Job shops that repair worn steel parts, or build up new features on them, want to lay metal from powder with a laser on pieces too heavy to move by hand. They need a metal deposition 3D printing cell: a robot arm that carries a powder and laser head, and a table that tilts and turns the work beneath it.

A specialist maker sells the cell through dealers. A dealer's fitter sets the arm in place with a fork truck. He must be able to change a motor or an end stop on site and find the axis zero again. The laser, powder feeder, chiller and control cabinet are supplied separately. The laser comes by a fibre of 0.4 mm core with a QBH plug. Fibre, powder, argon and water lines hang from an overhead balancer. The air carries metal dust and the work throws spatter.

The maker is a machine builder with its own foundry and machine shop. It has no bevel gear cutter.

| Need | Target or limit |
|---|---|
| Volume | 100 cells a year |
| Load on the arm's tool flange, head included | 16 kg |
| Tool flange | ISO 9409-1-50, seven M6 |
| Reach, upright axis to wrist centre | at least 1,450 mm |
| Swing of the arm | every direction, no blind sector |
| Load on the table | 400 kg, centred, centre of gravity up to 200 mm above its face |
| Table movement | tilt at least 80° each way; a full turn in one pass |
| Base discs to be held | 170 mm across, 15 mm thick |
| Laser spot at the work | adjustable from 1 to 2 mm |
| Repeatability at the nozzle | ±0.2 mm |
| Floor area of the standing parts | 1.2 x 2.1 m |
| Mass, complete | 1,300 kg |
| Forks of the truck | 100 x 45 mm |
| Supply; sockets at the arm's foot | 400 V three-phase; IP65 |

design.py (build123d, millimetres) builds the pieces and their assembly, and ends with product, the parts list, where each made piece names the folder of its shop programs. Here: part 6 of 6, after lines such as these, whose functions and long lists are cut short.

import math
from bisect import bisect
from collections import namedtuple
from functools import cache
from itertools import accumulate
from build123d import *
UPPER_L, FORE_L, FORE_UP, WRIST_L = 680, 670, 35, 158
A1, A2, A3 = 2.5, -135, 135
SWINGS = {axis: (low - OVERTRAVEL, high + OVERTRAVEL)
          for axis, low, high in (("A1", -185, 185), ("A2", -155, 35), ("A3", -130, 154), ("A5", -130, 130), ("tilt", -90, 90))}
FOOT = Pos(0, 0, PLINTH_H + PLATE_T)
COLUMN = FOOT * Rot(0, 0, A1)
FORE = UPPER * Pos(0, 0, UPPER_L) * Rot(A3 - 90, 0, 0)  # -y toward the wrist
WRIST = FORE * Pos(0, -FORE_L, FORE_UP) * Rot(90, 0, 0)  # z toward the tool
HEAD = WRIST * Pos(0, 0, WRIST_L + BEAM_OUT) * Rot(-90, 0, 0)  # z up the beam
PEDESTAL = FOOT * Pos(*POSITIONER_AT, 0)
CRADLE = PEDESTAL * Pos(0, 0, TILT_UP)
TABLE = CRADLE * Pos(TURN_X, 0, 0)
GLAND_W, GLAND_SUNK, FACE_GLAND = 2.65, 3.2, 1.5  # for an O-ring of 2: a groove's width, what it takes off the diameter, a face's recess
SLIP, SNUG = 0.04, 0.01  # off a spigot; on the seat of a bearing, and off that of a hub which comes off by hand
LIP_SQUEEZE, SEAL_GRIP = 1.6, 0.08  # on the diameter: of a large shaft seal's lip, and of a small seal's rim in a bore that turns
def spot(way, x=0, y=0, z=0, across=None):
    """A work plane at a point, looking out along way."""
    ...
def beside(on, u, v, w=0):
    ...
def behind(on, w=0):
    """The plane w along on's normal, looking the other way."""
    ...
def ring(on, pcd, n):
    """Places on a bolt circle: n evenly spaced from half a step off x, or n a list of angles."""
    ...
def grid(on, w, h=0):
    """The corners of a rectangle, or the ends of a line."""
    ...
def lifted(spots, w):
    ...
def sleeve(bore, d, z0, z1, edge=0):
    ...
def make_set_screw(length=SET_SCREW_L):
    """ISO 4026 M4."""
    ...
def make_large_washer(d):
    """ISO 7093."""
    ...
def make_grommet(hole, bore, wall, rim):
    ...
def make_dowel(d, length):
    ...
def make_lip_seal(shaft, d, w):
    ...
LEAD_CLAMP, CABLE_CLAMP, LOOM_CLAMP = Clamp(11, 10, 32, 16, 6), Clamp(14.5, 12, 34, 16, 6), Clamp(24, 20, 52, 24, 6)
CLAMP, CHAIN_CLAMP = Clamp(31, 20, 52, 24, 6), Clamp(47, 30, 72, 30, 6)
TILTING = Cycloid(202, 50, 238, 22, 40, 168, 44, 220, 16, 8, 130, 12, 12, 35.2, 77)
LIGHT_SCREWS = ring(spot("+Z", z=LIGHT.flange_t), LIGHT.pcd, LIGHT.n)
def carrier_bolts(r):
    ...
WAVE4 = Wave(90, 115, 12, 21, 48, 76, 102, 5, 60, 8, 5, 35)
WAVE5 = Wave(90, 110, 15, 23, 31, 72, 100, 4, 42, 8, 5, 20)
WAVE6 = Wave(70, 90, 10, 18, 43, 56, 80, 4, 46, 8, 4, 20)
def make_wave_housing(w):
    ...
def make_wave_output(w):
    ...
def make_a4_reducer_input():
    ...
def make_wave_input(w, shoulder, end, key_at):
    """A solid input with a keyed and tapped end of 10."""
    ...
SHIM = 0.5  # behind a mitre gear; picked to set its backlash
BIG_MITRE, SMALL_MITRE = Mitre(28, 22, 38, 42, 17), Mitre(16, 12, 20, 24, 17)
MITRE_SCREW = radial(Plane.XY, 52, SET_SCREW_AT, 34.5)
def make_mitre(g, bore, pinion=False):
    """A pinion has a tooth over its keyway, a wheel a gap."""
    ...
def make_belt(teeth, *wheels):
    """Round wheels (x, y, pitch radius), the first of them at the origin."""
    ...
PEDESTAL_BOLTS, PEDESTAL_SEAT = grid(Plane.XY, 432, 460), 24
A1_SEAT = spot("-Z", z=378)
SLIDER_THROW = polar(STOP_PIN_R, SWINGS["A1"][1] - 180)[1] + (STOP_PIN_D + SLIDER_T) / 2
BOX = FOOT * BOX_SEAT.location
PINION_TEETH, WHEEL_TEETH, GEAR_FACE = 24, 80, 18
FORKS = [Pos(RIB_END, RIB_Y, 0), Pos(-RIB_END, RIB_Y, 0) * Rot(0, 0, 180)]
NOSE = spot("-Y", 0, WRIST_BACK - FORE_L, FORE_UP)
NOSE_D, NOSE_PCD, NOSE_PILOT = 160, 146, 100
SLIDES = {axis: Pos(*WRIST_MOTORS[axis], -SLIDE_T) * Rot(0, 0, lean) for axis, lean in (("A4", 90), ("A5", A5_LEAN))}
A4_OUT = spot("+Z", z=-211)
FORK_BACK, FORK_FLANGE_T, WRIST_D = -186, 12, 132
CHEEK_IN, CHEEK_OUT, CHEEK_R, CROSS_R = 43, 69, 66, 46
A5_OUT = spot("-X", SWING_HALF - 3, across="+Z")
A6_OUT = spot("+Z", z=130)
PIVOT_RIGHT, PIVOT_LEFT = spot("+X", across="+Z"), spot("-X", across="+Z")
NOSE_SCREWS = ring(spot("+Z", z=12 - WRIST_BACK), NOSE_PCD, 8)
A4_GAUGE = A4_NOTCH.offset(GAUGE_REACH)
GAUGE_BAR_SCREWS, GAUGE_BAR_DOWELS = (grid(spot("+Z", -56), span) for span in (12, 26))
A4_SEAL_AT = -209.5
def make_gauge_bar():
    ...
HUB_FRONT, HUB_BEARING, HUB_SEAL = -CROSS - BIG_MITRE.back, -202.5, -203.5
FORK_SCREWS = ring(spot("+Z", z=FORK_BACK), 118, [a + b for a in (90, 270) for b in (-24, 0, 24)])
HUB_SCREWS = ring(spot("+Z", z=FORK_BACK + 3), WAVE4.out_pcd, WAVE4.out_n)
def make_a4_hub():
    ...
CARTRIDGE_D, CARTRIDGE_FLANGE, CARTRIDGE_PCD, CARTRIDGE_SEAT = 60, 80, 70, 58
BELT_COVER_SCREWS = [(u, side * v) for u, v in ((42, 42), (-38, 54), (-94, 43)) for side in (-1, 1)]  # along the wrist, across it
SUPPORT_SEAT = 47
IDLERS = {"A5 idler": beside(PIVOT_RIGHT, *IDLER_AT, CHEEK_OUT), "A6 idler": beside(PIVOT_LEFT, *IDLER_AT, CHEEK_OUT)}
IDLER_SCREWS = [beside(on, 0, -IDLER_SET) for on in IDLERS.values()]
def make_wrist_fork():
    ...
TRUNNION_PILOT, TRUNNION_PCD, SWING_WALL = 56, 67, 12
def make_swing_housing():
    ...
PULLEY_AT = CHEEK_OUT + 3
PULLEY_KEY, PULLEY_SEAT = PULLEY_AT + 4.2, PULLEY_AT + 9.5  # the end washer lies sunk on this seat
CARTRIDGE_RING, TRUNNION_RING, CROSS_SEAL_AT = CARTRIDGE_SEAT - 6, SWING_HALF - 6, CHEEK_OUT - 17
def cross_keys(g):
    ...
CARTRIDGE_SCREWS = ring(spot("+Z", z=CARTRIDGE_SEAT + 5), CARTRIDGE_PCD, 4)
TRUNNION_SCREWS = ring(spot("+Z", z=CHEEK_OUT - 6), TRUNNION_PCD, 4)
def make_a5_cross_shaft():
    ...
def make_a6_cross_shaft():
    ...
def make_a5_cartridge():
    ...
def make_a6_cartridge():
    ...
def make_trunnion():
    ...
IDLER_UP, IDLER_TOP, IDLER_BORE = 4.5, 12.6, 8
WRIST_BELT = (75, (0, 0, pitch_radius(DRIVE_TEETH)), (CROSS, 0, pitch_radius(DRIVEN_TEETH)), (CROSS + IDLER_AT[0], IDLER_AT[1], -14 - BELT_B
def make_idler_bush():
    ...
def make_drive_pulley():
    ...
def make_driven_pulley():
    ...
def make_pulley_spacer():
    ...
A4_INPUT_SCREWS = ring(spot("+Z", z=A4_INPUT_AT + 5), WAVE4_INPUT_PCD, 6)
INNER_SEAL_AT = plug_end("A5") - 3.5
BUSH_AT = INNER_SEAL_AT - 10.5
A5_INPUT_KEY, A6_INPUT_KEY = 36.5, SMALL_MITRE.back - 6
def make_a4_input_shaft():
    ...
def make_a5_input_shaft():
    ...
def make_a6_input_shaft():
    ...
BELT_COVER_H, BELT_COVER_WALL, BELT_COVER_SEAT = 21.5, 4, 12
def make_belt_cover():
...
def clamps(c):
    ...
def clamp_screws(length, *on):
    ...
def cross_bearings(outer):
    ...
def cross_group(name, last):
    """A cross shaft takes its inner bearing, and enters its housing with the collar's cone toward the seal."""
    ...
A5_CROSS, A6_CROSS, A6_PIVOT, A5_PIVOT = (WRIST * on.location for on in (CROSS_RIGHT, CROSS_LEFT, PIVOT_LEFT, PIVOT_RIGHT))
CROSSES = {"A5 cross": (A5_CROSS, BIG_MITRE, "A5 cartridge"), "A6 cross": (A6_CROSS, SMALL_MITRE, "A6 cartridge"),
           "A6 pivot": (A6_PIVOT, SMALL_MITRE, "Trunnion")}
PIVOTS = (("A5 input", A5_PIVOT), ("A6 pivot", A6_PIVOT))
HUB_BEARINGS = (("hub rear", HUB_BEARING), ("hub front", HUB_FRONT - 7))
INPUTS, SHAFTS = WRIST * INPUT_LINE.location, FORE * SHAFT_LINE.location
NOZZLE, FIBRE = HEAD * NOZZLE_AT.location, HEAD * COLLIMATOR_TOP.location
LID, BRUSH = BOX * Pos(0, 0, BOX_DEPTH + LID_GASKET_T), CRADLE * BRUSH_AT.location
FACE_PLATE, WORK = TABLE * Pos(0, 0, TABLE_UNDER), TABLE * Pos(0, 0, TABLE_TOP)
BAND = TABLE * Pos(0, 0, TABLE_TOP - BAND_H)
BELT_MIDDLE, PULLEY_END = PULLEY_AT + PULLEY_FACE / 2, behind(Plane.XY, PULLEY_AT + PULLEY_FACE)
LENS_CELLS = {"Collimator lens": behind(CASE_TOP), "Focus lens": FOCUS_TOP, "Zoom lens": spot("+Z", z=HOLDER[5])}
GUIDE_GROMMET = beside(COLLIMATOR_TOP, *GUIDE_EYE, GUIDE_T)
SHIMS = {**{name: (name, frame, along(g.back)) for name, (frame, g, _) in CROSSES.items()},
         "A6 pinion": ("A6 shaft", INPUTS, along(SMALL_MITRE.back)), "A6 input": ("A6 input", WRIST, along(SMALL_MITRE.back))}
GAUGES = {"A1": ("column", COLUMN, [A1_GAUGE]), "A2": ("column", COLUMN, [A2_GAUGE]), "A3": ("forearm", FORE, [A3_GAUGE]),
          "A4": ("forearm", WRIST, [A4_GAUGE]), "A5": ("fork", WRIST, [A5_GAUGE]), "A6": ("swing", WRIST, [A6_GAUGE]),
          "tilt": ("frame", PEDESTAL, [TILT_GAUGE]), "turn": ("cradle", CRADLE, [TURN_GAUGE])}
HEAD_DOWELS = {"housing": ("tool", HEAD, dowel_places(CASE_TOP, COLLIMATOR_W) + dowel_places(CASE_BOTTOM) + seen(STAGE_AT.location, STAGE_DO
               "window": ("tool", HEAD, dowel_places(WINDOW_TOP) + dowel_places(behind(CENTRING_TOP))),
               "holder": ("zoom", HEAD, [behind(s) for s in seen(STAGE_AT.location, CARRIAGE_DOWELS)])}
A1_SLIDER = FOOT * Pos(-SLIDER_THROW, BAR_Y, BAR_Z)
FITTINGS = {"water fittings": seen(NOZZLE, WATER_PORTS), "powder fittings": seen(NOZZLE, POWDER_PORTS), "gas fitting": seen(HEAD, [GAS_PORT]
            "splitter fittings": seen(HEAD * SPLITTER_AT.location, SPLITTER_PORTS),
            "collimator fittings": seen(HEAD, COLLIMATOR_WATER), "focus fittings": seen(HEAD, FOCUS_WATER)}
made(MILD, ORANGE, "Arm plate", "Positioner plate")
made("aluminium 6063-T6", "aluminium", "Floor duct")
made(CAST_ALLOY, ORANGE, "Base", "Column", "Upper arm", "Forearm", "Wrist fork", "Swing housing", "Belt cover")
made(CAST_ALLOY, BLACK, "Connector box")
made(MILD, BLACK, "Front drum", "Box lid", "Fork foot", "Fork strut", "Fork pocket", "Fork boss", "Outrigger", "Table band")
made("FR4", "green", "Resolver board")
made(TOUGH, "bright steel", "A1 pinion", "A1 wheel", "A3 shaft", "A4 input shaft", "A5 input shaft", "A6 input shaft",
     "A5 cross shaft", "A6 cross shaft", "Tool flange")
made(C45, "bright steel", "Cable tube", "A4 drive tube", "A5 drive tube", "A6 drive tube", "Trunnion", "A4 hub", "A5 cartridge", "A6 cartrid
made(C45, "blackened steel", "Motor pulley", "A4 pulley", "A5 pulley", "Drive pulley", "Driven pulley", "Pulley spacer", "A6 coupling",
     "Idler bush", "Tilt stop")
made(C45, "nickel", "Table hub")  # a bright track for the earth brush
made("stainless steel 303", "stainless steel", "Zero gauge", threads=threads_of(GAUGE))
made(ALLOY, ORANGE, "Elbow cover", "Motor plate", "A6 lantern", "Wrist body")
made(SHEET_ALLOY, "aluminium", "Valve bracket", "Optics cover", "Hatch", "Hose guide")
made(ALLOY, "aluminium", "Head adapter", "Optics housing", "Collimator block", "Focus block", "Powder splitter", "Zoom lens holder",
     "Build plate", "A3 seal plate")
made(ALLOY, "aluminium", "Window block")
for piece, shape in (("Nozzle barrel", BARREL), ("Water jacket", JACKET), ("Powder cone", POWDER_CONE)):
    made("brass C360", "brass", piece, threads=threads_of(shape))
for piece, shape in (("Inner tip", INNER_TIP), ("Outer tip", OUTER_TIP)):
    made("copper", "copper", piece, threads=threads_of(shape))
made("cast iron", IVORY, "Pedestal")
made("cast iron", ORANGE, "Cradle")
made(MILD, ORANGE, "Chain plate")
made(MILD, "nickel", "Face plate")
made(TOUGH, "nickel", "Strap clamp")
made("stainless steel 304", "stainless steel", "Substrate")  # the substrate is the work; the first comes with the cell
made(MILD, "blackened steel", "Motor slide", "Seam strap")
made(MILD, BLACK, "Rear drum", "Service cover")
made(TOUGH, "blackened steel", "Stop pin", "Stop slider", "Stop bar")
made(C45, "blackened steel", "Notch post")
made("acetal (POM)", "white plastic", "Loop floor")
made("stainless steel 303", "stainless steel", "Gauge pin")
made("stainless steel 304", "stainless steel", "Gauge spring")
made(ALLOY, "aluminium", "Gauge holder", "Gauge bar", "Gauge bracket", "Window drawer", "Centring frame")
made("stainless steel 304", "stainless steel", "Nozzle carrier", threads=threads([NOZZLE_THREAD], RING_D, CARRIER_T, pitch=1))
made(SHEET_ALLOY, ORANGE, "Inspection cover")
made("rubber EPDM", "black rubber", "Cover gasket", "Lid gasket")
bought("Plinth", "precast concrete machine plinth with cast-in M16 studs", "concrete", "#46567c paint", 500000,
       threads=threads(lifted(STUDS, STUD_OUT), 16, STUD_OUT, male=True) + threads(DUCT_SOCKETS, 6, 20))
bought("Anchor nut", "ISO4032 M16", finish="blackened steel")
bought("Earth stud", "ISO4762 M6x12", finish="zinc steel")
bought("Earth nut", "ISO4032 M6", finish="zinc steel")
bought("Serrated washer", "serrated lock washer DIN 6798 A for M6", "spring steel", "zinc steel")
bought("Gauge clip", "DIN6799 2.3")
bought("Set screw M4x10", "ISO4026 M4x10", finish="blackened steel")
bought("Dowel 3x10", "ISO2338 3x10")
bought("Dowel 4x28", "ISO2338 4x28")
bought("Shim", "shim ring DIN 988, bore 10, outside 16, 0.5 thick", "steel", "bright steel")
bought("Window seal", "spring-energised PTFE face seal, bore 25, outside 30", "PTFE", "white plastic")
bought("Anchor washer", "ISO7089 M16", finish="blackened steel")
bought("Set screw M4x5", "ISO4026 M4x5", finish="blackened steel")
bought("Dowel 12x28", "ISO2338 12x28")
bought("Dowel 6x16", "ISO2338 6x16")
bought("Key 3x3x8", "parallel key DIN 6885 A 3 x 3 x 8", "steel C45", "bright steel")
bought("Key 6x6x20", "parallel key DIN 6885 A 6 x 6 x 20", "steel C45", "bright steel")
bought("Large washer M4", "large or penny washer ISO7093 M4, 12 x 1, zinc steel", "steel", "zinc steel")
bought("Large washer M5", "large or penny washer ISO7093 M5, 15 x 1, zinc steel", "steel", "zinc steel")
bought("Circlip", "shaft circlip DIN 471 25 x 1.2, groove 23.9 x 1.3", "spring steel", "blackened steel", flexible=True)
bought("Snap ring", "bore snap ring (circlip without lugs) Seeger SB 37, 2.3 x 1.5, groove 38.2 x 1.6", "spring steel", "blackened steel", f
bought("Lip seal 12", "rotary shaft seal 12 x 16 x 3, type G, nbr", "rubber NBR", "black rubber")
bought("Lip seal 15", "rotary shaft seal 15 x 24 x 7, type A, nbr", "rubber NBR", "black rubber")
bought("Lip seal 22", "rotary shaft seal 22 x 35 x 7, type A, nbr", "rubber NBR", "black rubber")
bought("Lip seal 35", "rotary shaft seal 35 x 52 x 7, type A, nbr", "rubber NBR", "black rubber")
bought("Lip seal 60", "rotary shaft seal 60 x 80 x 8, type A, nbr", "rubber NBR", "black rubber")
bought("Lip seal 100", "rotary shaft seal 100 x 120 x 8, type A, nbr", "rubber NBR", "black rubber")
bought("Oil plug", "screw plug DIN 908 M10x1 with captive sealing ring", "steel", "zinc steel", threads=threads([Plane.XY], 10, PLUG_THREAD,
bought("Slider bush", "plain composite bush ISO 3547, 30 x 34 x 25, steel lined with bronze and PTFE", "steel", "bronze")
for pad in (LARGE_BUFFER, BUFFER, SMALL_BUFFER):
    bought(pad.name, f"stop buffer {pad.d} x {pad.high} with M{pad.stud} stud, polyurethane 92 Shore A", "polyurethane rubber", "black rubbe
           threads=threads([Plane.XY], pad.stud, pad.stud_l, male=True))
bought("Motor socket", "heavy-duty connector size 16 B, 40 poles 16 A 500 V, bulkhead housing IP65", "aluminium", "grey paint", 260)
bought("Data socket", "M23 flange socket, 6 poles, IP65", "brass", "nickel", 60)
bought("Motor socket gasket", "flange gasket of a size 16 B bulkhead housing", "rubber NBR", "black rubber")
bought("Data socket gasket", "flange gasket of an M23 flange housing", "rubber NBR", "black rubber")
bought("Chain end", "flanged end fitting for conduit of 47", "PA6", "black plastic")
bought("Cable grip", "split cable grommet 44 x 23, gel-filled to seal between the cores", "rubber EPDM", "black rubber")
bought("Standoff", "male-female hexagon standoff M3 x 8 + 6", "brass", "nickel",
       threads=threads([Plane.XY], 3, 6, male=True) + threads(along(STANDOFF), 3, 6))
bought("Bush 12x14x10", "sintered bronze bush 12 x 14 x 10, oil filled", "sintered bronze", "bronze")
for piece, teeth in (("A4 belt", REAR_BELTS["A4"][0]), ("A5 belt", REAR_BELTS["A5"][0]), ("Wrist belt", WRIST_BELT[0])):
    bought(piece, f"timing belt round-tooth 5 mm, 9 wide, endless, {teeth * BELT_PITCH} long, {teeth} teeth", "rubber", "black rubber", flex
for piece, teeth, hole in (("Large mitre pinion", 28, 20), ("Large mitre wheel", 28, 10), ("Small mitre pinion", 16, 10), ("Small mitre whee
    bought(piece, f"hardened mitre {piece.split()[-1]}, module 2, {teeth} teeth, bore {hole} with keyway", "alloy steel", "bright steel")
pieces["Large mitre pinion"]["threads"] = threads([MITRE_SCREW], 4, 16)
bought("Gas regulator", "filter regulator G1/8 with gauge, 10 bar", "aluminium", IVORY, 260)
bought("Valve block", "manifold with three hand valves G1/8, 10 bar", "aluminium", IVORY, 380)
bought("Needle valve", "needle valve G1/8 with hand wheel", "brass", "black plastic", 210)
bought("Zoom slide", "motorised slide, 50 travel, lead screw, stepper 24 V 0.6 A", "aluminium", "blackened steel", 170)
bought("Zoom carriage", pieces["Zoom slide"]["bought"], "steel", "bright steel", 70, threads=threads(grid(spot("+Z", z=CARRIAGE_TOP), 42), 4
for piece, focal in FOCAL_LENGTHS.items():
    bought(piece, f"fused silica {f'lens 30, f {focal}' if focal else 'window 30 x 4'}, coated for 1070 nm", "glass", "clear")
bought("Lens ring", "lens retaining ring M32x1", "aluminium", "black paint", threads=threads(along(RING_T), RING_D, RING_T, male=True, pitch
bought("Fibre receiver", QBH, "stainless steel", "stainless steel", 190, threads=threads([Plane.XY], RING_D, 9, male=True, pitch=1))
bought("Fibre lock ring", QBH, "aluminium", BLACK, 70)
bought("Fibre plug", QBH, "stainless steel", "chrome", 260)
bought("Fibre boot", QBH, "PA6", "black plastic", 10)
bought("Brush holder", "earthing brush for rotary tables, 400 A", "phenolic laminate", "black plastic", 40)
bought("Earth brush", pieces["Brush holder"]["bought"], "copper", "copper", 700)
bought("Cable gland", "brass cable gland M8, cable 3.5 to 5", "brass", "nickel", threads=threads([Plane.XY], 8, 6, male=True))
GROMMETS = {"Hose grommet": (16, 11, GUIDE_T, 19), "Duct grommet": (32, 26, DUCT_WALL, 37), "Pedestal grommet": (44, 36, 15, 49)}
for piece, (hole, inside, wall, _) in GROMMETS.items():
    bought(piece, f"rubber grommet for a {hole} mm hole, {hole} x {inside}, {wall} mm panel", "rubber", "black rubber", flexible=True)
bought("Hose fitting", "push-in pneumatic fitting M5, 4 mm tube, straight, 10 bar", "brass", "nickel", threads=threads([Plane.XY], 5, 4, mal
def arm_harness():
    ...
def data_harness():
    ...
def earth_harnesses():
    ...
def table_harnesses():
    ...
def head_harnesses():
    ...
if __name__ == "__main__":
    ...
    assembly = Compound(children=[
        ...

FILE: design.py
        *screws(6, 25, "forearm", WRIST, NOSE_SCREWS, "wrist screws"),  # Screw M6x25
        *put("Dowel 6x16", make_dowel(6, 16), "forearm", FORE, ring(NOSE.offset(-7), NOSE_PCD, [90]), "wrist dowel"),  # Dowel 6x16

        *put("Gauge bar", make_gauge_bar(), "forearm", WRIST, [A4_GAUGE]),  # Gauge bar
        *screws(4, 25, "forearm", WRIST * A4_GAUGE.location, GAUGE_BAR_SCREWS, "Gauge bar screws"),  # Screw M4x25
        *put("Dowel 4x28", make_dowel(4, 28), "forearm", WRIST * A4_GAUGE.location, lifted(GAUGE_BAR_DOWELS, -28), "bar dowels"),  # Dowel 4x28
        *put("Lip seal 100", make_lip_seal(100, 120, 8), "forearm", WRIST, along(A4_SEAL_AT)),  # Lip seal 100
        *wave("A4", "housing", make_wave_housing(WAVE4)),  # A4 reducer housing
        *wave("A4", "output", make_wave_output(WAVE4)),  # A4 reducer output
        *wave("A4", "input", make_a4_reducer_input()),  # A4 reducer input
        *screws(5, 20, "forearm", WRIST, ring(A4_OUT.offset(-WAVE4.front), WAVE4.pcd, 8), "A4 reducer screws"),  # Screw M5x20
        *put("A4 input shaft", make_a4_input_shaft(), "A4 shaft", INPUTS),  # A4 input shaft
        *screws(3, 10, "A4 shaft", INPUTS, A4_INPUT_SCREWS, "A4 input screws"),  # Screw M3x10
        *put("A4 hub", make_a4_hub(), "fork", WRIST),  # A4 hub
        *screws(5, 35, "fork", WRIST, HUB_SCREWS, "hub screws"),  # Screw M5x35
        *put("Wrist fork", make_wrist_fork(), "fork", WRIST),  # Wrist fork
        *screws(6, 25, "fork", WRIST, lifted(FORK_SCREWS, FORK_FLANGE_T), "fork screws"),  # Screw M6x25

        *put("A5 input shaft", make_a5_input_shaft(), "A5 shaft", INPUTS),  # A5 input shaft
        *put("Lip seal 22", make_lip_seal(22, 35, 7), "fork", WRIST, [spot("-Z", z=HUB_SEAL)]),  # Lip seal 22
        *put("Lip seal 12", make_lip_seal(12, 16 + SEAL_GRIP, 3), "A5 shaft", INPUTS, along(INNER_SEAL_AT)),  # Lip seal 12
        *[c for tag, z in HUB_BEARINGS for c in bearing("6804", True, "fork", WRIST, along(z), tag)],  # Bearing 6804 outer ring
        *[c for tag, z in HUB_BEARINGS for c in bearing("6804", False, "A5 shaft", WRIST, along(z), tag)],  # Bearing 6804 inner ring
        *keys("A5 shaft", INPUTS, 20, [A5_INPUT_KEY], "A5 pinion key"),  # Key 3x3x8
        *put("Large mitre pinion", make_mitre(BIG_MITRE, 20, True), "A5 shaft", INPUTS),  # Large mitre pinion
        *set_screws("A5 shaft", INPUTS, {MITRE_SCREW.origin.Z: 20}, "mitre screw"),  # Set screw M4x5
        *put("Bush 12x14x10", sleeve(12, 14 + SNUG, 0, 10), "A5 shaft", INPUTS, along(BUSH_AT)),  # Bush 12x14x10
        *put("A6 input shaft", make_a6_input_shaft(), "A6 shaft", INPUTS),  # A6 input shaft
        *bearing("6901", True, "A5 shaft", INPUTS, along(SMALL_MITRE.back), "A6 input"),  # Bearing 6901 outer ring
        *bearing("6901", False, "A6 shaft", INPUTS, along(SMALL_MITRE.back), "A6 input"),  # Bearing 6901 inner ring
        *keys("A6 shaft", INPUTS, 10, [A6_INPUT_KEY], "A6 pinion key"),  # Key 3x3x8
        *put("Small mitre pinion", make_mitre(SMALL_MITRE, 10, True), "A6 shaft", INPUTS, tag="A6 pinion"),  # Small mitre pinion

        *put("A5 cartridge", make_a5_cartridge(), "fork", A5_CROSS),  # A5 cartridge
        *put("A6 cartridge", make_a6_cartridge(), "fork", A6_CROSS),  # A6 cartridge
        *[c for frame in (A5_CROSS, A6_CROSS) for c in screws(4, 12, "fork", frame, CARTRIDGE_SCREWS, "cartridge screws")],  # Screw M4x12
        *put("Trunnion", make_trunnion(), "swing", A6_PIVOT),  # Trunnion
        *screws(5, 30, "swing", A6_PIVOT, TRUNNION_SCREWS, "trunnion screws"),  # Screw M5x30
        *bearing("6816", True, "fork", A6_PIVOT, along(SUPPORT_SEAT), "support"),  # Bearing 6816 outer ring
        *bearing("6816", False, "swing", A6_PIVOT, along(SUPPORT_SEAT), "support"),  # Bearing 6816 inner ring
        *put("A5 cross shaft", make_a5_cross_shaft(), "A5 cross", A5_CROSS),  # A5 cross shaft
        *[c for n in ("A6 cross", "A6 pivot") for c in put("A6 cross shaft", make_a6_cross_shaft(), n, CROSSES[n][0], tag=f"{n} shaft")],  # A6 cross shaft
        *[c for n, (frame, _, housing) in CROSSES.items() for c in put(
            "Lip seal 15", make_lip_seal(15, 24, 7), "swing" if housing == "Trunnion" else "fork", frame, along(CROSS_SEAL_AT), f"{n} seal")],  # Lip seal 15
        *[c for n in ("A5 cross", "A6 cross") for c in o_rings(CARTRIDGE_D - 4, "fork", CROSSES[n][0], along(CARTRIDGE_RING), f"{n} ring")],  # O-ring 56x2
        *o_rings(TRUNNION_PILOT - 4, "swing", A6_PIVOT, along(TRUNNION_RING), "A6 pivot ring"),  # O-ring 52x2
        *at_each(SHIMS, "Shim", sleeve(10.1, 16, 0, SHIM), "shim", -SHIM),  # Shim
        *cross_bearings(True),  # Bearing 6001 outer ring
        *cross_bearings(False),  # Bearing 6001 inner ring
        *[c for n, (frame, g, _) in CROSSES.items() for c in keys(n, frame, 10, cross_keys(g), f"{n} keys")],  # Key 3x3x8
        *put("Large mitre wheel", make_mitre(BIG_MITRE, 10), "A5 cross", A5_CROSS, tag="A5 cross gear"),  # Large mitre wheel
        *[c for n in ("A6 cross", "A6 pivot")
          for c in put("Small mitre wheel", make_mitre(SMALL_MITRE, 10), n, CROSSES[n][0], tag=f"{n} gear")],  # Small mitre wheel
        *[c for n in ("A5 cross", "A6 cross")
          for c in put("Drive pulley", make_drive_pulley(), n, CROSSES[n][0], along(PULLEY_AT), f"{n} pulley")],  # Drive pulley
        *[c for frame in (A5_CROSS, A6_CROSS) for c in put(
            "Wrist belt", make_belt(*WRIST_BELT), "fork", frame * Rot(0, 0, 180), along(BELT_MIDDLE))],  # Wrist belt
        *[c for n, frame in PIVOTS for c in put("Pulley spacer", make_pulley_spacer(), n, frame, along(CHEEK_OUT), f"{n} spacer")],  # Pulley spacer
        *[c for n, frame in PIVOTS for c in put("Driven pulley", make_driven_pulley(), n, frame, [PULLEY_END], f"{n} pulley")],  # Driven pulley
        *end_washers(),  # Large washer M4
        *end_screws(),  # Button screw M4x10
        *put("Idler bush", make_idler_bush(), "fork", WRIST, IDLERS.values()),  # Idler bush
        *[c for n, on in IDLERS.items() for c in bearing("6001", True, n, WRIST, [on.offset(IDLER_UP)], "idler")],  # Bearing 6001 outer ring
        *bearing("6001", False, "fork", WRIST, lifted(IDLERS.values(), IDLER_UP), "idler"),  # Bearing 6001 inner ring
        *put("Large washer M5", make_large_washer(5), "fork", WRIST, lifted(IDLER_SCREWS, IDLER_TOP), "idler washer"),  # Large washer M5
        *screws(5, 25, "fork", WRIST, lifted(IDLER_SCREWS, IDLER_TOP + 1), "idler screw", True),  # Button screw M5x25
        *put("Belt cover", make_belt_cover(), "fork", WRIST, lifted([PIVOT_RIGHT, PIVOT_LEFT], CHEEK_OUT)),  # Belt cover
        *screws(4, 20, "fork", WRIST, [beside(on, *p, CHEEK_OUT + BELT_COVER_SEAT) for on in (PIVOT_RIGHT, PIVOT_LEFT)
                                       for p in BELT_COVER_SCREWS], "belt cover screws"),  # Screw M4x20

        *wave("A5", "housing", make_wave_housing(WAVE5)),  # A5 reducer housing
        *wave("A5", "output", make_wave_output(WAVE5)),  # A5 reducer output
        *wave("A5", "input", make_wave_input(WAVE5, *WAVE_INPUTS["A5"])),  # A5 reducer input
        *keys("A5 input", A5_PIVOT, 10, [PULLEY_KEY], "A5 input key"),  # Key 3x3x8
        *screws(4, 16, "fork", WRIST, ring(behind(A5_OUT, -WAVE5.rear), WAVE5.pcd, 8), "A5 reducer screws"),  # Screw M4x16
        *put("Swing housing", make_swing_housing(), "swing", WRIST),  # Swing housing
        *washered_screws("swing"),  # Washer screw M5x20
        *wave("A6", "housing", make_wave_housing(WAVE6)),  # A6 reducer housing
        *wave("A6", "output", make_wave_output(WAVE6)),  # A6 reducer output
        *wave("A6", "input", make_wave_input(WAVE6, *WAVE_INPUTS["A6"])),  # A6 reducer input
        *keys("A6 input", WRIST, 10, [A6_INPUT_KEY], "A6 input key"),  # Key 3x3x8
        *put("Small mitre pinion", make_mitre(SMALL_MITRE, 10, True), "A6 input", WRIST, tag="A6 input gear"),  # Small mitre pinion
        *screws(4, 16, "swing", WRIST, ring(A6_OUT.offset(-WAVE6.front), WAVE6.pcd, 8), "A6 reducer screws"),  # Screw M4x16
        *put("Tool flange", make_tool_flange(), "tool", WRIST),  # Tool flange
        *screws(4, 25, "tool", WRIST, FLANGE_SCREWS, "flange screws"),  # Screw M4x25
        *put("Dowel 6x16", make_dowel(6, 16), "tool", WRIST, ring(FLANGE_FACE.offset(-7), FLANGE_PCD, [90]), "tool dowel"),  # Dowel 6x16

        *put("Head adapter", make_head_adapter(), "tool", HEAD),  # Head adapter
        *screws(6, 20, "tool", HEAD, ADAPTER_SCREWS, "adapter screws"),  # Screw M6x20
        *put("Optics housing", make_optics_housing(), "tool", HEAD),  # Optics housing
        *put("Dowel 6x16", make_dowel(6, 16), "tool", HEAD, lifted(ADAPTER_DOWELS, -9), "adapter dowels"),  # Dowel 6x16
        *screws(6, 30, "tool", HEAD, lifted(HOUSING_SCREWS, ADAPTER_T), "housing screws"),  # Screw M6x30
        *put("Cover gasket", make_cover_gasket(), "tool", HEAD, [HEAD_COVER_AT]),  # Cover gasket
        *put("Optics cover", make_optics_cover(), "tool", HEAD, [HEAD_COVER_AT.offset(GASKET_T)]),  # Optics cover
        *screws(3, 10, "tool", HEAD * HEAD_COVER_AT.location, lifted(HEAD_COVER_SCREWS, GASKET_T + HEAD_COVER_T), "Optics cover screws", True),  # Button screw M3x10
        *at_each(HEAD_DOWELS, "Dowel 3x10", make_dowel(3, 10), "dowels", -5),  # Dowel 3x10
        *o_rings(36, "tool", HEAD, lifted([CASE_TOP, CASE_BOTTOM], -FACE_GLAND / 2), "housing rings"),  # O-ring 36x2
        *o_rings(36, "tool", HEAD, [behind(CENTRING_TOP, FACE_GLAND / 2)], "carrier ring"),  # O-ring 36x2
        *o_rings(17, "tool", HEAD, [HATCHES[0].offset(-FACE_GLAND / 2)], "hatch ring"),  # O-ring 17x2
        *put("Zoom slide", make_zoom_slide(), "tool", HEAD, [STAGE_AT]),  # Zoom slide
        *put("Zoom carriage", make_zoom_carriage(), "zoom", HEAD, [STAGE_AT]),  # Zoom carriage
        *screws(4, 16, "tool", HEAD * STAGE_AT.location, lifted(STAGE_SCREWS, 6), "slide screws"),  # Screw M4x16
        *put("Zoom lens holder", make_zoom_lens_holder(), "zoom", HEAD),  # Zoom lens holder
        *screws(4, 55, "zoom", HEAD, HOLDER_SCREWS, "holder screws"),  # Screw M4x55
        *put("Collimator block", make_collimator_block(), "tool", HEAD),  # Collimator block
        *put("Hose guide", make_hose_guide(), "tool", FIBRE),  # Hose guide
        *put("Hose grommet", make_grommet(*GROMMETS["Hose grommet"]), "tool", HEAD, [GUIDE_GROMMET]),  # Hose grommet
        *screws(4, 70, "tool", FIBRE, grid(spot("+Z", z=GUIDE_T), 38, 38), "collimator screws"),  # Screw M4x70
        *put("Focus block", make_focus_block(), "tool", HEAD),  # Focus block
        *put("Window block", make_window_block(), "tool", HEAD),  # Window block
        *screws(6, 120, "tool", HEAD, grid(NOZZLE_AT, 48, 48), "module screws"),  # Screw M6x120
        *put("Centring frame", make_centring_frame(), "tool", HEAD),  # Centring frame
        *put("Nozzle carrier", make_nozzle_carrier(), "tool", HEAD, [CARRIER_AT]),  # Nozzle carrier
        *put("Set screw M4x10", make_set_screw(CENTRING_SCREW_L), "tool", HEAD, CENTRING_SCREWS),  # Set screw M4x10
        *put("Window drawer", make_window_drawer(), "tool", HEAD),  # Window drawer
        *put("Window seal", sleeve(25, LENS_D + 0.18, 0, WINDOW_SEAL_T, 0.3), "tool", HEAD, [behind(PANE), PANE.offset(LENS_T)]),  # Window seal
        *[c for tag, on in zip(("hatch", "drawer front"), HATCHES) for c in put("Hatch", make_hatch(), "tool", HEAD, [on], tag)],  # Hatch
        *[c for tag, on, places in (("hatch", HATCHES[0], HATCH_SCREWS), ("drawer front", HATCHES[1], HATCH_SCREWS[2:]), ("drawer", HATCHES[1], HATCH_SCREWS[:2]))
          for c in screws(3, 6, "tool", HEAD * on.location, lifted(places, HATCH_T), f"{tag} screws")],  # Screw M3x6
        *lens("Collimator lens"),  # Collimator lens
        *lens("Zoom lens"),  # Zoom lens
        *lens("Focus lens"),  # Focus lens
        *put("Protective window", make_lens(0), "tool", HEAD, [PANE]),  # Protective window
        *[c for n, cell in LENS_CELLS.items()
          for c in put("Lens ring", make_lens_ring(), "zoom" if n == "Zoom lens" else "tool", HEAD, [cell.offset(LENS_T - 14)], f"{n} ring")],  # Lens ring
        *put("Fibre receiver", make_fibre_receiver(), "tool", FIBRE),  # Fibre receiver
        *put("Fibre lock ring", make_fibre_lock_ring(), "tool", FIBRE),  # Fibre lock ring
        *put("Fibre plug", make_fibre_plug(), "tool", FIBRE),  # Fibre plug
        *put("Fibre boot", make_fibre_boot(), "tool", FIBRE),  # Fibre boot
        *put("Cable gland", make_cable_gland(), "tool", HEAD, [ZOOM_GLAND]),  # Cable gland
        *put("Powder splitter", make_powder_splitter(), "tool", HEAD, [SPLITTER_AT]),  # Powder splitter
        *screws(3, 20, "tool", HEAD, grid(SPLITTER_AT.offset(14), 18), "splitter screws"),  # Screw M3x20
        *put("Nozzle barrel", make_nozzle_barrel(), "tool", NOZZLE),  # Nozzle barrel
        *o_rings(40, "tool", NOZZLE, along(O_RINGS[0]), "upper jacket ring"),  # O-ring 40x2
        *o_rings(36, "tool", NOZZLE, along(O_RINGS[1]), "lower jacket ring"),  # O-ring 36x2
        *put("Water jacket", make_water_jacket(), "tool", NOZZLE),  # Water jacket
        *put("Powder cone", make_powder_cone(), "tool", NOZZLE),  # Powder cone
        *put("Inner tip", make_inner_tip(), "tool", NOZZLE),  # Inner tip
        *put("Outer tip", make_outer_tip(), "tool", NOZZLE),  # Outer tip
        *[c for tag, ports in FITTINGS.items() for c in put("Hose fitting", make_hose_fitting(), "tool", Pos(), ports, tag)],  # Hose fitting

        *put("Pedestal", make_pedestal(), "frame", PEDESTAL),  # Pedestal
        *screws(16, 45, "frame", PEDESTAL, lifted(PEDESTAL_BOLTS, PEDESTAL_SEAT), "pedestal bolts"),  # Screw M16x45
        *put("Chain end", make_chain_end(), "frame", PEDESTAL, [CHAIN_FOOT]),  # Chain end
        *screws(6, 16, "frame", PEDESTAL, grid(CHAIN_FOOT.offset(CHAIN_CLAMP.foot), CHAIN_CLAMP.span), "Chain end screws"),  # Screw M6x16
        *put("Tilt stop", make_tilt_stop(), "frame", PEDESTAL, STOPS),  # Tilt stop
        *[c for on in STOPS for c in screws(8, 80, "frame", PEDESTAL * on.location, STOP_SCREWS, "stop screws")],  # Screw M8x80
        *screws(8, 16, "frame", PEDESTAL, [BLANKING_SCREW], "blanking screw"),  # Screw M8x16
        *put("Pedestal grommet", make_grommet(*GROMMETS["Pedestal grommet"]), "frame", PEDESTAL, [CABLE_INLET]),  # Pedestal grommet
        *reducer("tilt", "case"),  # Tilt reducer case
        *reducer("tilt", "carrier"),  # Tilt reducer carrier
        *reducer("tilt", "input"),  # Tilt reducer input
        *reducer("tilt", "main bearing"),  # Tilt reducer main bearing
        *reducer("tilt", "seal"),  # Tilt reducer seal
        *washered_screws("tilt case"),  # Washer screw M8x95
        *screws(12, 80, "cradle", REDUCERS["tilt"].place, carrier_bolts(TILTING), "tilt carrier bolts"),  # Screw M12x80
        *put("Cradle", make_cradle(), "cradle", CRADLE),  # Cradle
        *put("Chain plate", make_chain_plate(), "cradle", BRUSH),  # Chain plate
        *put("Brush holder", make_brush_holder(), "cradle", BRUSH, along(CHAIN_PLATE_T)),  # Brush holder
        *put("Earth brush", make_earth_brush(), "cradle", BRUSH, along(CHAIN_PLATE_T)),  # Earth brush
        *screws(8, 25, "cradle", BRUSH, lifted(BRUSH_SCREWS, CHAIN_PLATE_T + 6), "brush screws"),  # Screw M8x25
        *reducer("turn", "case"),  # Turn reducer case
        *reducer("turn", "carrier"),  # Turn reducer carrier
        *reducer("turn", "input"),  # Turn reducer input
        *reducer("turn", "main bearing"),  # Turn reducer main bearing
        *reducer("turn", "seal"),  # Turn reducer seal
        *screws(6, 30, "cradle", REDUCERS["turn"].place, LIGHT_SCREWS, "turn case screws"),  # Screw M6x30
        *put("Table hub", make_table_hub(), "table", TABLE),  # Table hub
        *screws(10, 40, "table", TABLE, HUB_BOLTS, "turn carrier bolts"),  # Screw M10x40
        *put("Face plate", make_face_plate(), "table", FACE_PLATE),  # Face plate
        *[c for tag, frame, on in (("hub dowel", FACE_PLATE, HUB_DOWEL), ("work dowel", WORK, WORK_DOWEL))
          for c in put("Dowel 12x28", make_dowel(TABLE_DOWEL_D, TABLE_DOWEL_L), "table", frame, [on.offset(-TABLE_DOWEL_L / 2)], tag)],  # Dowel 12x28
        *screws(10, 30, "table", FACE_PLATE, FACE_PLATE_BOLTS, "face plate bolts"),  # Screw M10x30
        *put("Table band", make_table_band(), "table", BAND),  # Table band
        *screws(5, 12, "table", BAND, BAND_SCREWS, "band screws", True),  # Button screw M5x12
        *put("Seam strap", make_seam_strap(), "table", BAND),  # Seam strap
        *screws(4, 10, "table", BAND, SEAM_SCREWS, "seam screws", True),  # Button screw M4x10
        *put("Build plate", make_build_plate(), "table", WORK),  # Build plate
        *screws(10, 40, "table", WORK, lifted(BUILD_BOLTS, BUILD_T - 11), "work bolts"),  # Screw M10x40
        *put("Substrate", make_substrate(), "table", WORK, along(BUILD_T + SUBSTRATE_PROUD - SUBSTRATE_T)),  # Substrate
        *put("Strap clamp", make_strap_clamp(), "table", WORK, STRAPS),  # Strap clamp
        *washered_screws("strap"),  # Washer screw M8x45
        *screws(8, 30, "table", WORK, [s * Pos(STRAP_HEEL.origin.X, 0, 30 - SUBSTRATE_PROUD) for s in STRAPS], "heel screws"),  # Screw M8x30

        *clamps(LEAD_CLAMP),  # Lead clamp
        *clamps(CABLE_CLAMP),  # Cable clamp
        *clamps(LOOM_CLAMP),  # Loom clamp
        *clamps(CLAMP),  # Conduit clamp
        *clamps(CHAIN_CLAMP),  # Chain clamp
        *clamp_screws(16, "frame", "column", "upper arm"),  # Screw M6x16
        *clamp_screws(12, "forearm", "cradle"),  # Screw M6x12
    ])

    join("weld", ("Fork strut", "Fork foot"), ("Fork pocket", "Fork strut"), ("Fork boss", "Fork pocket"))  # MIG fillets
    # Bearings sit on k5 and in M7 seats, a light press; shoulders, washers and clips hold them along their axes
    join("press", ("Dowel 12x28", "Arm plate"), ("wrist dowel", "Forearm"), ("tool dowel", "Tool flange"), ("Lip seal 60", "Base"),
         ("Lip seal 35", "A3 seal plate"), ("Lip seal 100", "Wrist body"), ("A4 tube outer", "Forearm"), ("A4 tube inner", "A4 drive tube"),
         ("A5 tube outer", "A4 pulley"), ("A5 tube inner", "A5 drive tube"), ("support inner", "Trunnion"), ("support outer", "Wrist fork"),
         ("Bush 12x14x10", "A5 input shaft"), ("A6 input outer", "Large mitre pinion"), ("A6 input inner", "A6 input shaft"),
         ("idler inner", "Idler bush"), ("Lip seal 22", "A4 hub"), ("Slider bush", "Stop slider"), ("Notch post", "Base"), ("Dowel 4x28", "A6 coupling"),
         ("housing dowels", "Optics housing"), ("window dowels", "Window block"), ("holder dowels", "Zoom lens holder"), ("Window seal", "Window drawer"))
    join("press", ("bar dowels", "Wrist body"), ("bar dowels", "Gauge bar"), ("A6 holder dowels", "Swing housing"), ("tilt holder dowels", "Pedestal"),
         ("turn holder dowels", "Cradle"), ("adapter dowels", "Optics housing"), ("hub dowel", "Table hub"), ("work dowel", "Face plate"),
         ("Lip seal 12", "A5 input shaft"))
    for tag, _ in HUB_BEARINGS:
        join("press", (f"{tag} outer", "A4 hub"), (f"{tag} inner", "A5 input shaft"))
    for tag, (_, _, housing) in CROSSES.items():
        join("press", (f"{tag} seal", housing))
        for side in ("inside", "outside"):
            join("press", (f"{tag} {side} inner", f"{tag} shaft"), (f"{tag} {side} outer", housing))
    join("snap", ("Circlip", "A5 drive tube"), ("Duct grommet", "Floor duct"), ("Hose grommet", "Hose guide"), ("Pedestal grommet", "Pedestal"),
         ("Snap ring", "A4 pulley"))
    join("snap", *((f"{axis} gauge clip", f"{axis} gauge pin") for axis in GAUGES))
    # Screws that turn or shake go in with threadlocker; faces and screws that border on grease, with sealant

    clamped = lambda *tags: [s for tag in tags for s in step(tag, travel=20) + step(f"{tag} screws")]
    dowelled = lambda tag: step(f"{tag} dowels", travel=8) + clamped(tag)
    glazed = lambda name: step(name, travel=20) + step(f"{name} ring", travel=16)
    sealed = lambda axis: group(f"{axis} reducer", step(reducer_of(axis), travel=10), step(f"{axis} case ring", "-Z", 75))
    plugged = lambda tag: step(f"{tag} plugs", travel=23)
    gauged = lambda axis, travel=30: (
        group(f"{axis} gauge", step(f"{axis} gauge body", travel=10), step(f"{axis} gauge spring", travel=20), step(f"{axis} gauge pin", travel=32),
              step(f"{axis} gauge clip", "-X", 8))
        + step(f"@{axis} gauge", "+Z", travel, places_of[one(f"{axis} gauge body")]))
    order = sum([
        step("Plinth", travel=10), step("Floor duct", "-X", 20), step("duct screws", travel=140), step("Duct grommet", travel=12),
        step(["Arm plate", "Positioner plate"], travel=60), step("Anchor washer", travel=35), step("Anchor nut", travel=30),
        step("Dowel 12x28", travel=20), secured("plate earth", 16),
        group("column", step("Column", travel=10), step("Cable tube", "-Z", 80), step("cable tube screws"),
              group("A1 gearing", step(reducer_of("A1"), travel=10), step("A1 case ring", "-Z", 30), step("A1 wheel", travel=10), step("wheel screws")),
              step("@A1 gearing", "-Z", 140, COLUMN), step("A1 case bolts"), step("Stop pin", travel=65), step("stop pin screw"),
              gauged("A1"), gauged("A2"), plugged("column")),
        group("loop floor", step("Loop floor", travel=10), clamped("floor clamp")),
        group("base", step("Base", travel=10), step("Lip seal 60", "-Z", 20), plugged("base"), step("Notch post", travel=25),
              step("@column", "+Z", 110, FOOT), step("A1 carrier screws", travel=350), step("@loop floor", "-Z", 60, FOOT), secured("loop floor", 24)),
        step("@base", "+Z", 40, FOOT), from_aside("foot bolts", 66, FOOT),
        group("upper arm", step("Upper arm", travel=10), sealed("A2"), step("@A2 reducer", "+X", 60, COLUMN), step("A2 carrier bolts", travel=100)),
        step("A2 buffers", travel=20), step("@upper arm", "-X", 110, COLUMN), step("A2 case screws", travel=200),
        step("A2 motor ring", "-Z", 130), step(motor_of("A2"), "-Z", 180), step("A2 motor screws", travel=230),
        group("A1 drive", step(motor_of("A1"), travel=10), step("A1 pinion", travel=40), step("A1 set screws")), clamped("axis clamp"),
        step("A1 motor ring", "-Z", 10), step("@A1 drive", "+Z", 70, COLUMN), step("A1 motor screws", travel=230),
        *[group(f"fork pocket {k + 1}", [{"put": [fitted[part][k]], "from": direction(COLUMN * frame, "+X"), "travel": 20}
                                         for part in ("Fork foot", "Fork strut", "Fork pocket")],
                [{"put": [fitted["Fork boss"][k]], "from": direction(COLUMN, "-Z"), "travel": 20}])
          + step(f"@fork pocket {k + 1}", "+X", 30, COLUMN * frame) for k, frame in enumerate(FORKS)],
        step("fork bolts"), step("fork clamp screws"),
        group("forearm", step("Forearm", travel=10), step("A3 buffers", travel=14), gauged("A3", 80), plugged("forearm"),
              group("seal plate", step("A3 seal plate", travel=10), step("Lip seal 35", "-Z", 20), step("seal plate ring", travel=10)),
              step("@seal plate", "-X", 80, FORE), sealed("A3"), step("@A3 reducer", "-X", 90, FORE), step("A3 case screws"),
              plugged("A3 carrier"), step("wrist dowel", travel=12),
              step(["A4 tube outer", "A4 tube inner"], travel=70), secured("A4 tube", 70), step("A4 drive tube", "-Z", 510),
              step("A4 tube key", travel=4), step("A4 pulley", travel=60),
              [{"put": fitted["A4 pulley screw"], "path": [[30 * v for v in direction(FORE, "+Z")], [60 * v for v in direction(FORE, "+Y")]]}],
              step(["A5 tube outer", "A5 tube inner"], travel=35), step("Snap ring", travel=12),
              step("A5 drive tube", "-Z", 540), step("A5 tube key", travel=4), step("A4 belt", travel=40), step("A5 pulley", travel=30),
              step("Circlip", travel=12), step("A5 belt", travel=25), step("Motor plate", "-Z", 20), step("motor plate screws"), clamped("A3 clamp"),
              *[group(f"{a} drive", step(motor_of(a), travel=10), step(f"{a} slide", travel=50), step(f"{a} motor screws", travel=160),
                      step(f"{a} motor pulley", travel=40), step(f"{a} set screws"))
                + step(f"@{a} drive", "+Y", 55, FORE) + step(f"{a} slide screws", travel=30) for a in SLIDES], clamped("Inspection cover"),
              group("A6 drive", step(motor_of("A6"), travel=10), step("A6 coupling", travel=30), step("A6 set screws"), step("A6 drive tube", "-Z", 25),
                    step("Dowel 4x28", travel=32)),
              step("A6 lantern", "-Z", 160), step("@A6 drive", "+Y", 540, FORE), step("A6 motor screws", travel=210)),
        step("@forearm", "+X", 50, FORE), step("A3 carrier screws", travel=160), step("Elbow cover", travel=15), step("elbow cover screws"),
        group("A3 drive", step(motor_of("A3"), travel=10), step("A3 shaft", travel=40), step("A3 set screws"), step("Key 6x6x20", travel=8)),
        step("A3 motor ring", "-Z", 40), step("@A3 drive", "+X", 150, FORE), step("A3 motor screws", travel=180),

        *[cross_group(name, step(f"{name} pulley", travel=20) + secured(f"{name} pulley")) for name in ("A5 cross", "A6 cross")],
        cross_group("A6 pivot", step(["support outer", "support inner"], "-Z", 55)),
        group("A5 input shaft", step("A5 input shaft", travel=10), step("Bush 12x14x10", travel=18), step(["hub rear outer", "hub rear inner"], travel=55)),
        group("wrist inputs", step("A4 hub", travel=10), step("@A5 input shaft", "-Z", 70, WRIST),
              step(["hub front outer", "hub front inner"], travel=22), step("Lip seal 22", travel=140)),
        group("A6 input", step("A6 input shaft", travel=10), step(["A6 input outer", "A6 input inner"], "-Z", 25),
              step("A6 pinion shim", "-Z", 16), step("A6 pinion key", travel=4), step("A6 pinion", "-Z", 20), secured("A6 pinion")),
        group("A6 gearing", step(reducer_of("A6"), travel=10), step("A6 input shim", "-Z", 16), step("A6 input key", travel=4),
              step("A6 input gear", "-Z", 20), secured("A6 input gear")),

        group("wrist", step("Wrist body", travel=10), step(reducer_of("A4"), travel=75),
              step("A4 reducer screws", travel=45), step("A4 input shaft", travel=30), step("A4 input screws", travel=50),
              step("Lip seal 100", travel=20), step("@wrist inputs", "+Z", 170, WRIST), step("hub screws", travel=70),
              step("A5 pinion key", travel=4), step("Large mitre pinion", "-Z", 20), step("mitre screw", travel=22), step("@A6 input", "+Z", 230, WRIST),
              step("Lip seal 12", travel=24), step("Wrist fork", travel=65), step("fork screws"), plugged("fork"),
              clamped("Gauge bar"), step("bar dowels"), gauged("A4"),
              step("@A5 cross", "+X", 60, WRIST), step("@A6 cross", "-X", 70, WRIST), step("cartridge screws", travel=35),
              step("Swing housing", travel=130), step(reducer_of("A5"), "-Z", 40), step("A5 reducer screws", travel=30),
              step("swing screws", travel=125), plugged("swing"), step("A5 buffers", travel=14), gauged("A5"),
              step("@A6 gearing", "+Z", 110, WRIST), step("A6 reducer screws"),
              step("Tool flange", travel=10), step("flange screws", travel=40), step("tool dowel", travel=12), dowelled("A6 holder"), gauged("A6"),
              step("@A6 pivot", "-X", 70, WRIST), step("trunnion screws", travel=45),
              step("A5 input spacer", travel=20), step("A5 input key", travel=4), step("Wrist belt", travel=20),
              step("A5 input pulley", "-Z", 20), secured("A5 input pulley"), step("A6 pivot pulley", "-Z", 20), secured("A6 pivot pulley"),
              step("Idler bush", travel=20), [{"put": list(rings), "from": direction(places_of[rings[0]], "+Z"), "travel": 20}
                                              for rings in zip(fitted["idler outer"], fitted["idler inner"])],
              secured("idler"), step("Belt cover", travel=25), step("belt cover screws", travel=32)),
        step("@wrist", "+Z", 100, WRIST), from_aside("wrist screws", 28, WRIST),

        step("Outrigger", "-X", 20), step("outrigger screws"),
        group("valves", step("Valve bracket", travel=10), step("Gas regulator", travel=10), step("Valve block", travel=10),
              step("Needle valve", travel=10), step("valve screws", travel=75)),
        step("@valves", "+Z", 20, FORE), step("bracket screws"),
        secured("upper arm earth", 16), clamped("strut clamp", "lower arm clamp", "upper arm clamp", "outer clamp", "inner clamp", "top clamp"),
        group("connector box", step("Connector box", travel=10), step("Cable grip", "-Z", 20), step("Standoff", travel=140),
              step("Resolver board", travel=130), step("board screws", travel=130)),
        step("@connector box", "+Z", 40, BOX), step("box screws", travel=150), secured("box earth", 150),
        group("lid", step("Box lid", travel=10), step("socket gaskets", travel=10), step(["Motor socket", "Data socket"], travel=25), step("socket screws"),
              secured("lid earth", 16), step("Earth nut", travel=12)),
        step("Lid gasket", travel=10), step("@lid", "+Z", 30, BOX), step("lid screws"),
        group("A1 stop", step("Stop slider", travel=10), step("Slider bush", travel=30), step("Stop bar", travel=170)),
        step("A1 buffers", travel=20), step("@A1 stop", "+Y", 100, FOOT), step("stop bar screws"),
        step("Front drum", "-Y", 220), step("Front drum screws"), step("Rear drum", "+Y", 220), step("Rear drum screws"),
        step("Service cover", "+X", 20), step("Service cover screws"),

        step("Pedestal", travel=20), step("pedestal bolts"), step("Tilt stop", travel=15), step("stop screws", travel=95),
        step("tilt buffers", travel=16), step("blanking screw"), dowelled("tilt holder"), gauged("tilt"), plugged("pedestal"),
        step("Pedestal grommet", travel=25), clamped("Chain end"),
        group("cradle", step("Cradle", travel=10), sealed("tilt"), step("@tilt reducer", "-X", 60, CRADLE), step("tilt carrier bolts", travel=120),
              sealed("turn"), step("@turn reducer", "+Z", 90, CRADLE), step("turn case screws", travel=55), plugged("turn carrier"), plugged("cradle"),
              step("turn motor ring", "-Z", 130), step(motor_of("turn"), "-Z", 180), step("turn motor screws", travel=180)),
        step("@cradle", "+X", 150, CRADLE), step("tilt case screws", travel=180),
        step("tilt motor ring", "-Z", 110), step(motor_of("tilt"), "-Z", 150), step("tilt motor screws", travel=230),
        step("Table hub", travel=15), step("turn carrier bolts", travel=160), dowelled("turn holder"), gauged("turn"), step("Chain plate", travel=15),
        step(["Brush holder", "Earth brush"], travel=60), step("brush screws"), secured("cradle earth", 16), clamped("chain head", "turn clamp"),
        group("table top", step("Table band", travel=10), step("Seam strap", "+Y", 15), step("seam screws"), step("Face plate", travel=35),
              step("band screws")),
        step("hub dowel"), step("@table top", "+Z", 100, BAND), step("face plate bolts", travel=45), step("work dowel"),
        step("Build plate", travel=20), step("work bolts", travel=55), step("Substrate", travel=15), step("Strap clamp", travel=15),
        step("heel screws"), step("strap screws"),

        step("Head adapter", "-Y", 20), step("adapter screws", travel=32),
        group("nozzle", step("Nozzle barrel", travel=10), step("upper jacket ring", travel=90), step("lower jacket ring", travel=50),
              step("Water jacket", travel=90), step("Powder cone", travel=45),
              step("Inner tip", travel=20), step("Outer tip", travel=40), step("water fittings", travel=10), step("powder fittings", travel=10)),
        group("zoom lens", step("Zoom lens holder", travel=10), step("holder dowels", travel=8), glazed("Zoom lens")),
        group("collimator", step("Collimator block", travel=10), glazed("Collimator lens"), step("collimator fittings", travel=8)),
        group("focus lens", step("Focus block", travel=10), glazed("Focus lens"), step("focus fittings", travel=8), step("Powder splitter", travel=10),
              step("splitter screws"), step("splitter fittings", travel=8), step("hatch ring", travel=8), clamped("hatch")),
        group("window", step("Window block", travel=10), step("window dowels", travel=8), step("carrier ring", travel=8), step("gas fitting", travel=10)),
        group("centring", step("Centring frame", travel=10), step("Nozzle carrier", travel=15), step("Set screw M4x10")),
        group("drawer", step("Window drawer", travel=10), step("Protective window", travel=12), step("Window seal", travel=8), clamped("drawer front")),
        group("head", step("Optics housing", travel=10), step("housing dowels", travel=8), step("adapter dowels"), step("housing rings", travel=8),
              step(["Zoom slide", "Zoom carriage"], travel=100), step("slide screws", travel=105),
              step("@zoom lens", "-Y", 75, HEAD), step("holder screws", travel=80), step("Cable gland", travel=15),
              step("@collimator", "+Z", 15, HEAD), step("Hose guide", travel=10), step("Hose grommet", travel=12), step("collimator screws"),
              step("@focus lens", "-Z", 15, HEAD), step("@window", "-Z", 20, HEAD), step("@centring", "-Z", 15, HEAD),
              step("module screws"), step("@drawer", "-Y", 60, HEAD), step("drawer screws"), step("@nozzle", "-Z", 20, HEAD),
              step(["Fibre receiver", "Fibre lock ring", "Fibre plug", "Fibre boot"], travel=20)),
        step("@head", "-Y", 20, HEAD), step("housing screws"), step("Cover gasket", travel=10), clamped("Optics cover"),
    ], [])

    unit = lambda follows, axis, ratio, case="case": {"follows": follows, "drive": axis, "ratio": ratio, "unit": True,
                                                      "between": [one(f"{axis} reducer input"), one(f"{axis} reducer {case}")]}
    gears = lambda follows, drive, ratio, a, b: {"follows": follows, "drive": drive, "ratio": ratio, "between": [one(a), one(b)]}
    belt = lambda follows, drive, a, b, copy: {"follows": follows, "drive": drive, "between": [one(a), one(b)], "belt": copy}
    port_mouth = lambda tag, k=0: point(FITTINGS[tag][k].location, 0, 0, FITTING_L - 1)
    # Torques at the joint: the motor's times the ratio and the efficiency, or the reducer's rating where that is less
    RATINGS = {"A1": (980, 2450, 156), "A2": (970, 2800, 156), "A3": (410, 1000, 156), "A4": (63, 137, 330), "A5": (63, 137, 330),
               "A6": (25, 56, 615), "tilt": (1900, 4000, 95), "turn": (410, 1000, 125)}
    RANGES = {axis: [at - {"A1": A1, "A2": A2, "A3": A3}.get(axis, 0) for at in ends] for axis, ends in SWINGS.items()} | {"A1 slider": [0, 2 * SLIDER_THROW]}
    # At the two ends of each range: what strikes, and what it meets
    STRIKES = {"A1": ("Stop pin", fitted["Stop slider"] * 2), "A1 slider": ("Stop slider", fitted["A1 buffers"]), "A2": ("Upper arm", fitted["A2 buffers"]),
               "A3": ("Upper arm", fitted["A3 buffers"]), "A5": ("Wrist fork", fitted["A5 buffers"]), "tilt": ("Cradle", fitted["tilt buffers"])}
    product = {
        "name": "Laser metal deposition cell: six-axis arm with powder head and tilt-turn table",
        "yearly": 100,
        "pieces": pieces,
        "bodies": bodies,
        "joins": joins,
        "joints": [
            hinge("A1", "frame", "column", FOOT * A1_SEAT.location, "-Z", RANGES["A1"]),
            {**hinge("A1 slider", "frame", "A1 slider", A1_SLIDER, "+X", RANGES["A1 slider"]), "type": "slide"},
            hinge("A2", "column", "upper arm", REDUCERS["A2"].place, "-Z", RANGES["A2"]),
            hinge("A3", "upper arm", "forearm", REDUCERS["A3"].place, "-Z", RANGES["A3"]),
            hinge("A4", "forearm", "fork", WRIST * A4_OUT.location, "+Z", [-350, 350]),
            hinge("A5", "fork", "swing", WRIST, "+X", RANGES["A5"]),
            hinge("A6", "swing", "tool", WRIST * A6_OUT.location, "+Z", [-350, 350]),
            {**hinge("zoom", "tool", "zoom", HEAD, "+Z", [-ZOOM_TRAVEL, ZOOM_TRAVEL]), "type": "slide"},
            hinge("tilt", "frame", "cradle", REDUCERS["tilt"].place, "+Z", RANGES["tilt"]),
            hinge("turn", "cradle", "table", REDUCERS["turn"].place, "+Z", [-190, 190]),
            *[hinge(d.rotor, d.on, d.rotor, d.place) for axis, d in DRIVES.items() if axis != "A6"],
            hinge("A1 wheel", "column", "A1 wheel", REDUCERS["A1"].place),
            hinge("A4 shaft", "forearm", "A4 shaft", WRIST * A4_OUT.location),
            hinge("A5 shaft", "fork", "A5 shaft", INPUTS), hinge("A5 cross", "fork", "A5 cross", A5_CROSS),
            hinge("A5 input", "fork", "A5 input", A5_PIVOT),
            hinge("A6 shaft", "fork", "A6 shaft", INPUTS), hinge("A6 cross", "fork", "A6 cross", A6_CROSS),
            hinge("A6 pivot", "swing", "A6 pivot", A6_PIVOT), hinge("A6 input", "swing", "A6 input", WRIST),
            *[hinge(name, "fork", name, WRIST * on.offset(IDLER_UP).location) for name, on in IDLERS.items()],
        ],
        "couples": [
            unit("A1 wheel", "A1", REDUCERS["A1"].ratio, "carrier"), gears("A1 rotor", "A1 wheel", -WHEEL_TEETH / PINION_TEETH, "A1 pinion", "A1 wheel"),
            *[unit(f"{axis} rotor", axis, sense * REDUCERS[axis].ratio, "carrier") for axis, sense in (("A2", -1), ("A3", 1), ("tilt", 1), ("turn", 1))],
            unit("A4 shaft", "A4", -80, "output"), belt("A4 rotor", "A4 shaft", "A4 motor pulley", "A4 pulley", "A4 belt-1"),
            unit("A5 input", "A5", -80, "output"), belt("A5 cross", "A5 input", "A5 cross pulley", "A5 input pulley", "Wrist belt-1"),
            gears("A5 shaft", "A5 cross", -1, "Large mitre pinion", "A5 cross gear"),
            belt("A5 rotor", "A5 shaft", "A5 motor pulley", "A5 pulley", "A5 belt-1"),
            unit("A6 input", "A6", -50, "output"), gears("A6 pivot", "A6 input", -1, "A6 pivot gear", "A6 input gear"),
            belt("A6 cross", "A6 pivot", "A6 cross pulley", "A6 pivot pulley", "Wrist belt-2"),
            gears("A6 shaft", "A6 cross", -1, "A6 pinion", "A6 cross gear"),
            *[{"follows": f"{axis} idler", "drive": f"{axis} cross", "between": [roller, one(f"{axis} cross pulley")], "belt": copy, "crossed": True}
              for axis, roller, copy in zip(("A5", "A6"), fitted["idler outer"], fitted["Wrist belt"])],
        ],
        "drives": [
            *[{"joint": axis, "by": [one(f"{axis} motor stator"), one(f"{axis} motor rotor")], "rated": rated, "peak": peak, "speed": speed,
               "brake": True, **({"with": "A4"} if axis in ("A5", "A6") else {})} for axis, (rated, peak, speed) in RATINGS.items()],
            {"joint": "zoom", "by": ["Zoom slide-1", "Zoom carriage-1"], "rated": 20, "peak": 35, "speed": 20},
        ],
        "followers": [{"joint": "A1 slider", "between": ["Stop slider-1", "Stop pin-1"], "pushed": True}],
        # A4, A6 and turn have no hard stop. Software ends their ranges, and keeps the arm off the table and the head's lines untwisted
        "stops": [*[{"joint": joint, "at": at, "between": [one(striker), met]}
                    for joint, (striker, both) in STRIKES.items() for at, met in zip(RANGES[joint], both)],
                  *[{"joint": "zoom", "at": side * ZOOM_TRAVEL, "between": ["Zoom carriage-1", "Zoom slide-1"]} for side in (-1, 1)]],
        # The table's load may have its centre of gravity up to 200 above the face plate: tilted upright, that asks 1880 N m
        "tools": [{"on": "Tool flange-1", "at": point(WRIST, 0, 0, WRIST_L), "payload_kg": 16},
                  {"on": "Face plate-1", "at": point(WORK, 0, 0, 200), "payload_kg": 400}],
        "harnesses": [arm_harness(), data_harness(), *table_harnesses(), *earth_harnesses(), *head_harnesses()],
        "order": order,
        "show": [
            {"move": {"A1": 0.1, "A2": 43.3, "A3": -18.5, "A5": -24.8, "turn": -180}, "seconds": 1.3},
            {"move": {"turn": 180, "zoom": 20}, "seconds": 3, "steady": True},
            {"move": {"tilt": -10, "turn": 140, "A1": 0.2, "A2": 35.1, "A3": -7.1, "A5": -38}, "seconds": 0.4, "steady": True},
            {"move": {"tilt": -20, "turn": 100, "A1": 0.4, "A2": 28.4, "A3": 4, "A5": -52.4}, "seconds": 0.4, "steady": True},
            {"move": {"tilt": -30, "turn": 60, "A1": 0.5, "A2": 24.1, "A3": 14.8, "A5": -68.9, "zoom": 0}, "seconds": 0.4, "steady": True},
            {"move": {"A2": 6.3, "A3": 10.4, "A5": -46.7}, "seconds": 0.4},
            {"move": {"A1": 50, "A2": 30, "A3": -40, "A4": 60, "A5": 35, "A6": -55, "tilt": 0}, "seconds": 1},
            {"move": {"A1": 0, "A2": 0, "A3": 0, "A4": 0, "A5": 0, "A6": 0, "turn": 0}, "seconds": 1},
        ],
        "spec": {"grams": 1099000, "volts": 400, "mates": [["Tool flange-1", "PCD 50"]],
                 "flows": [{"of": "water", "bar": 4, "in": port_mouth("water fittings"), "out": port_mouth("water fittings", 1), "bore": 2},
                           {"of": "argon", "bar": 0.5, "in": port_mouth("gas fitting"), "out": point(NOZZLE, 0, 0, NOZZLE_L - 1), "bore": 2}]},
    }
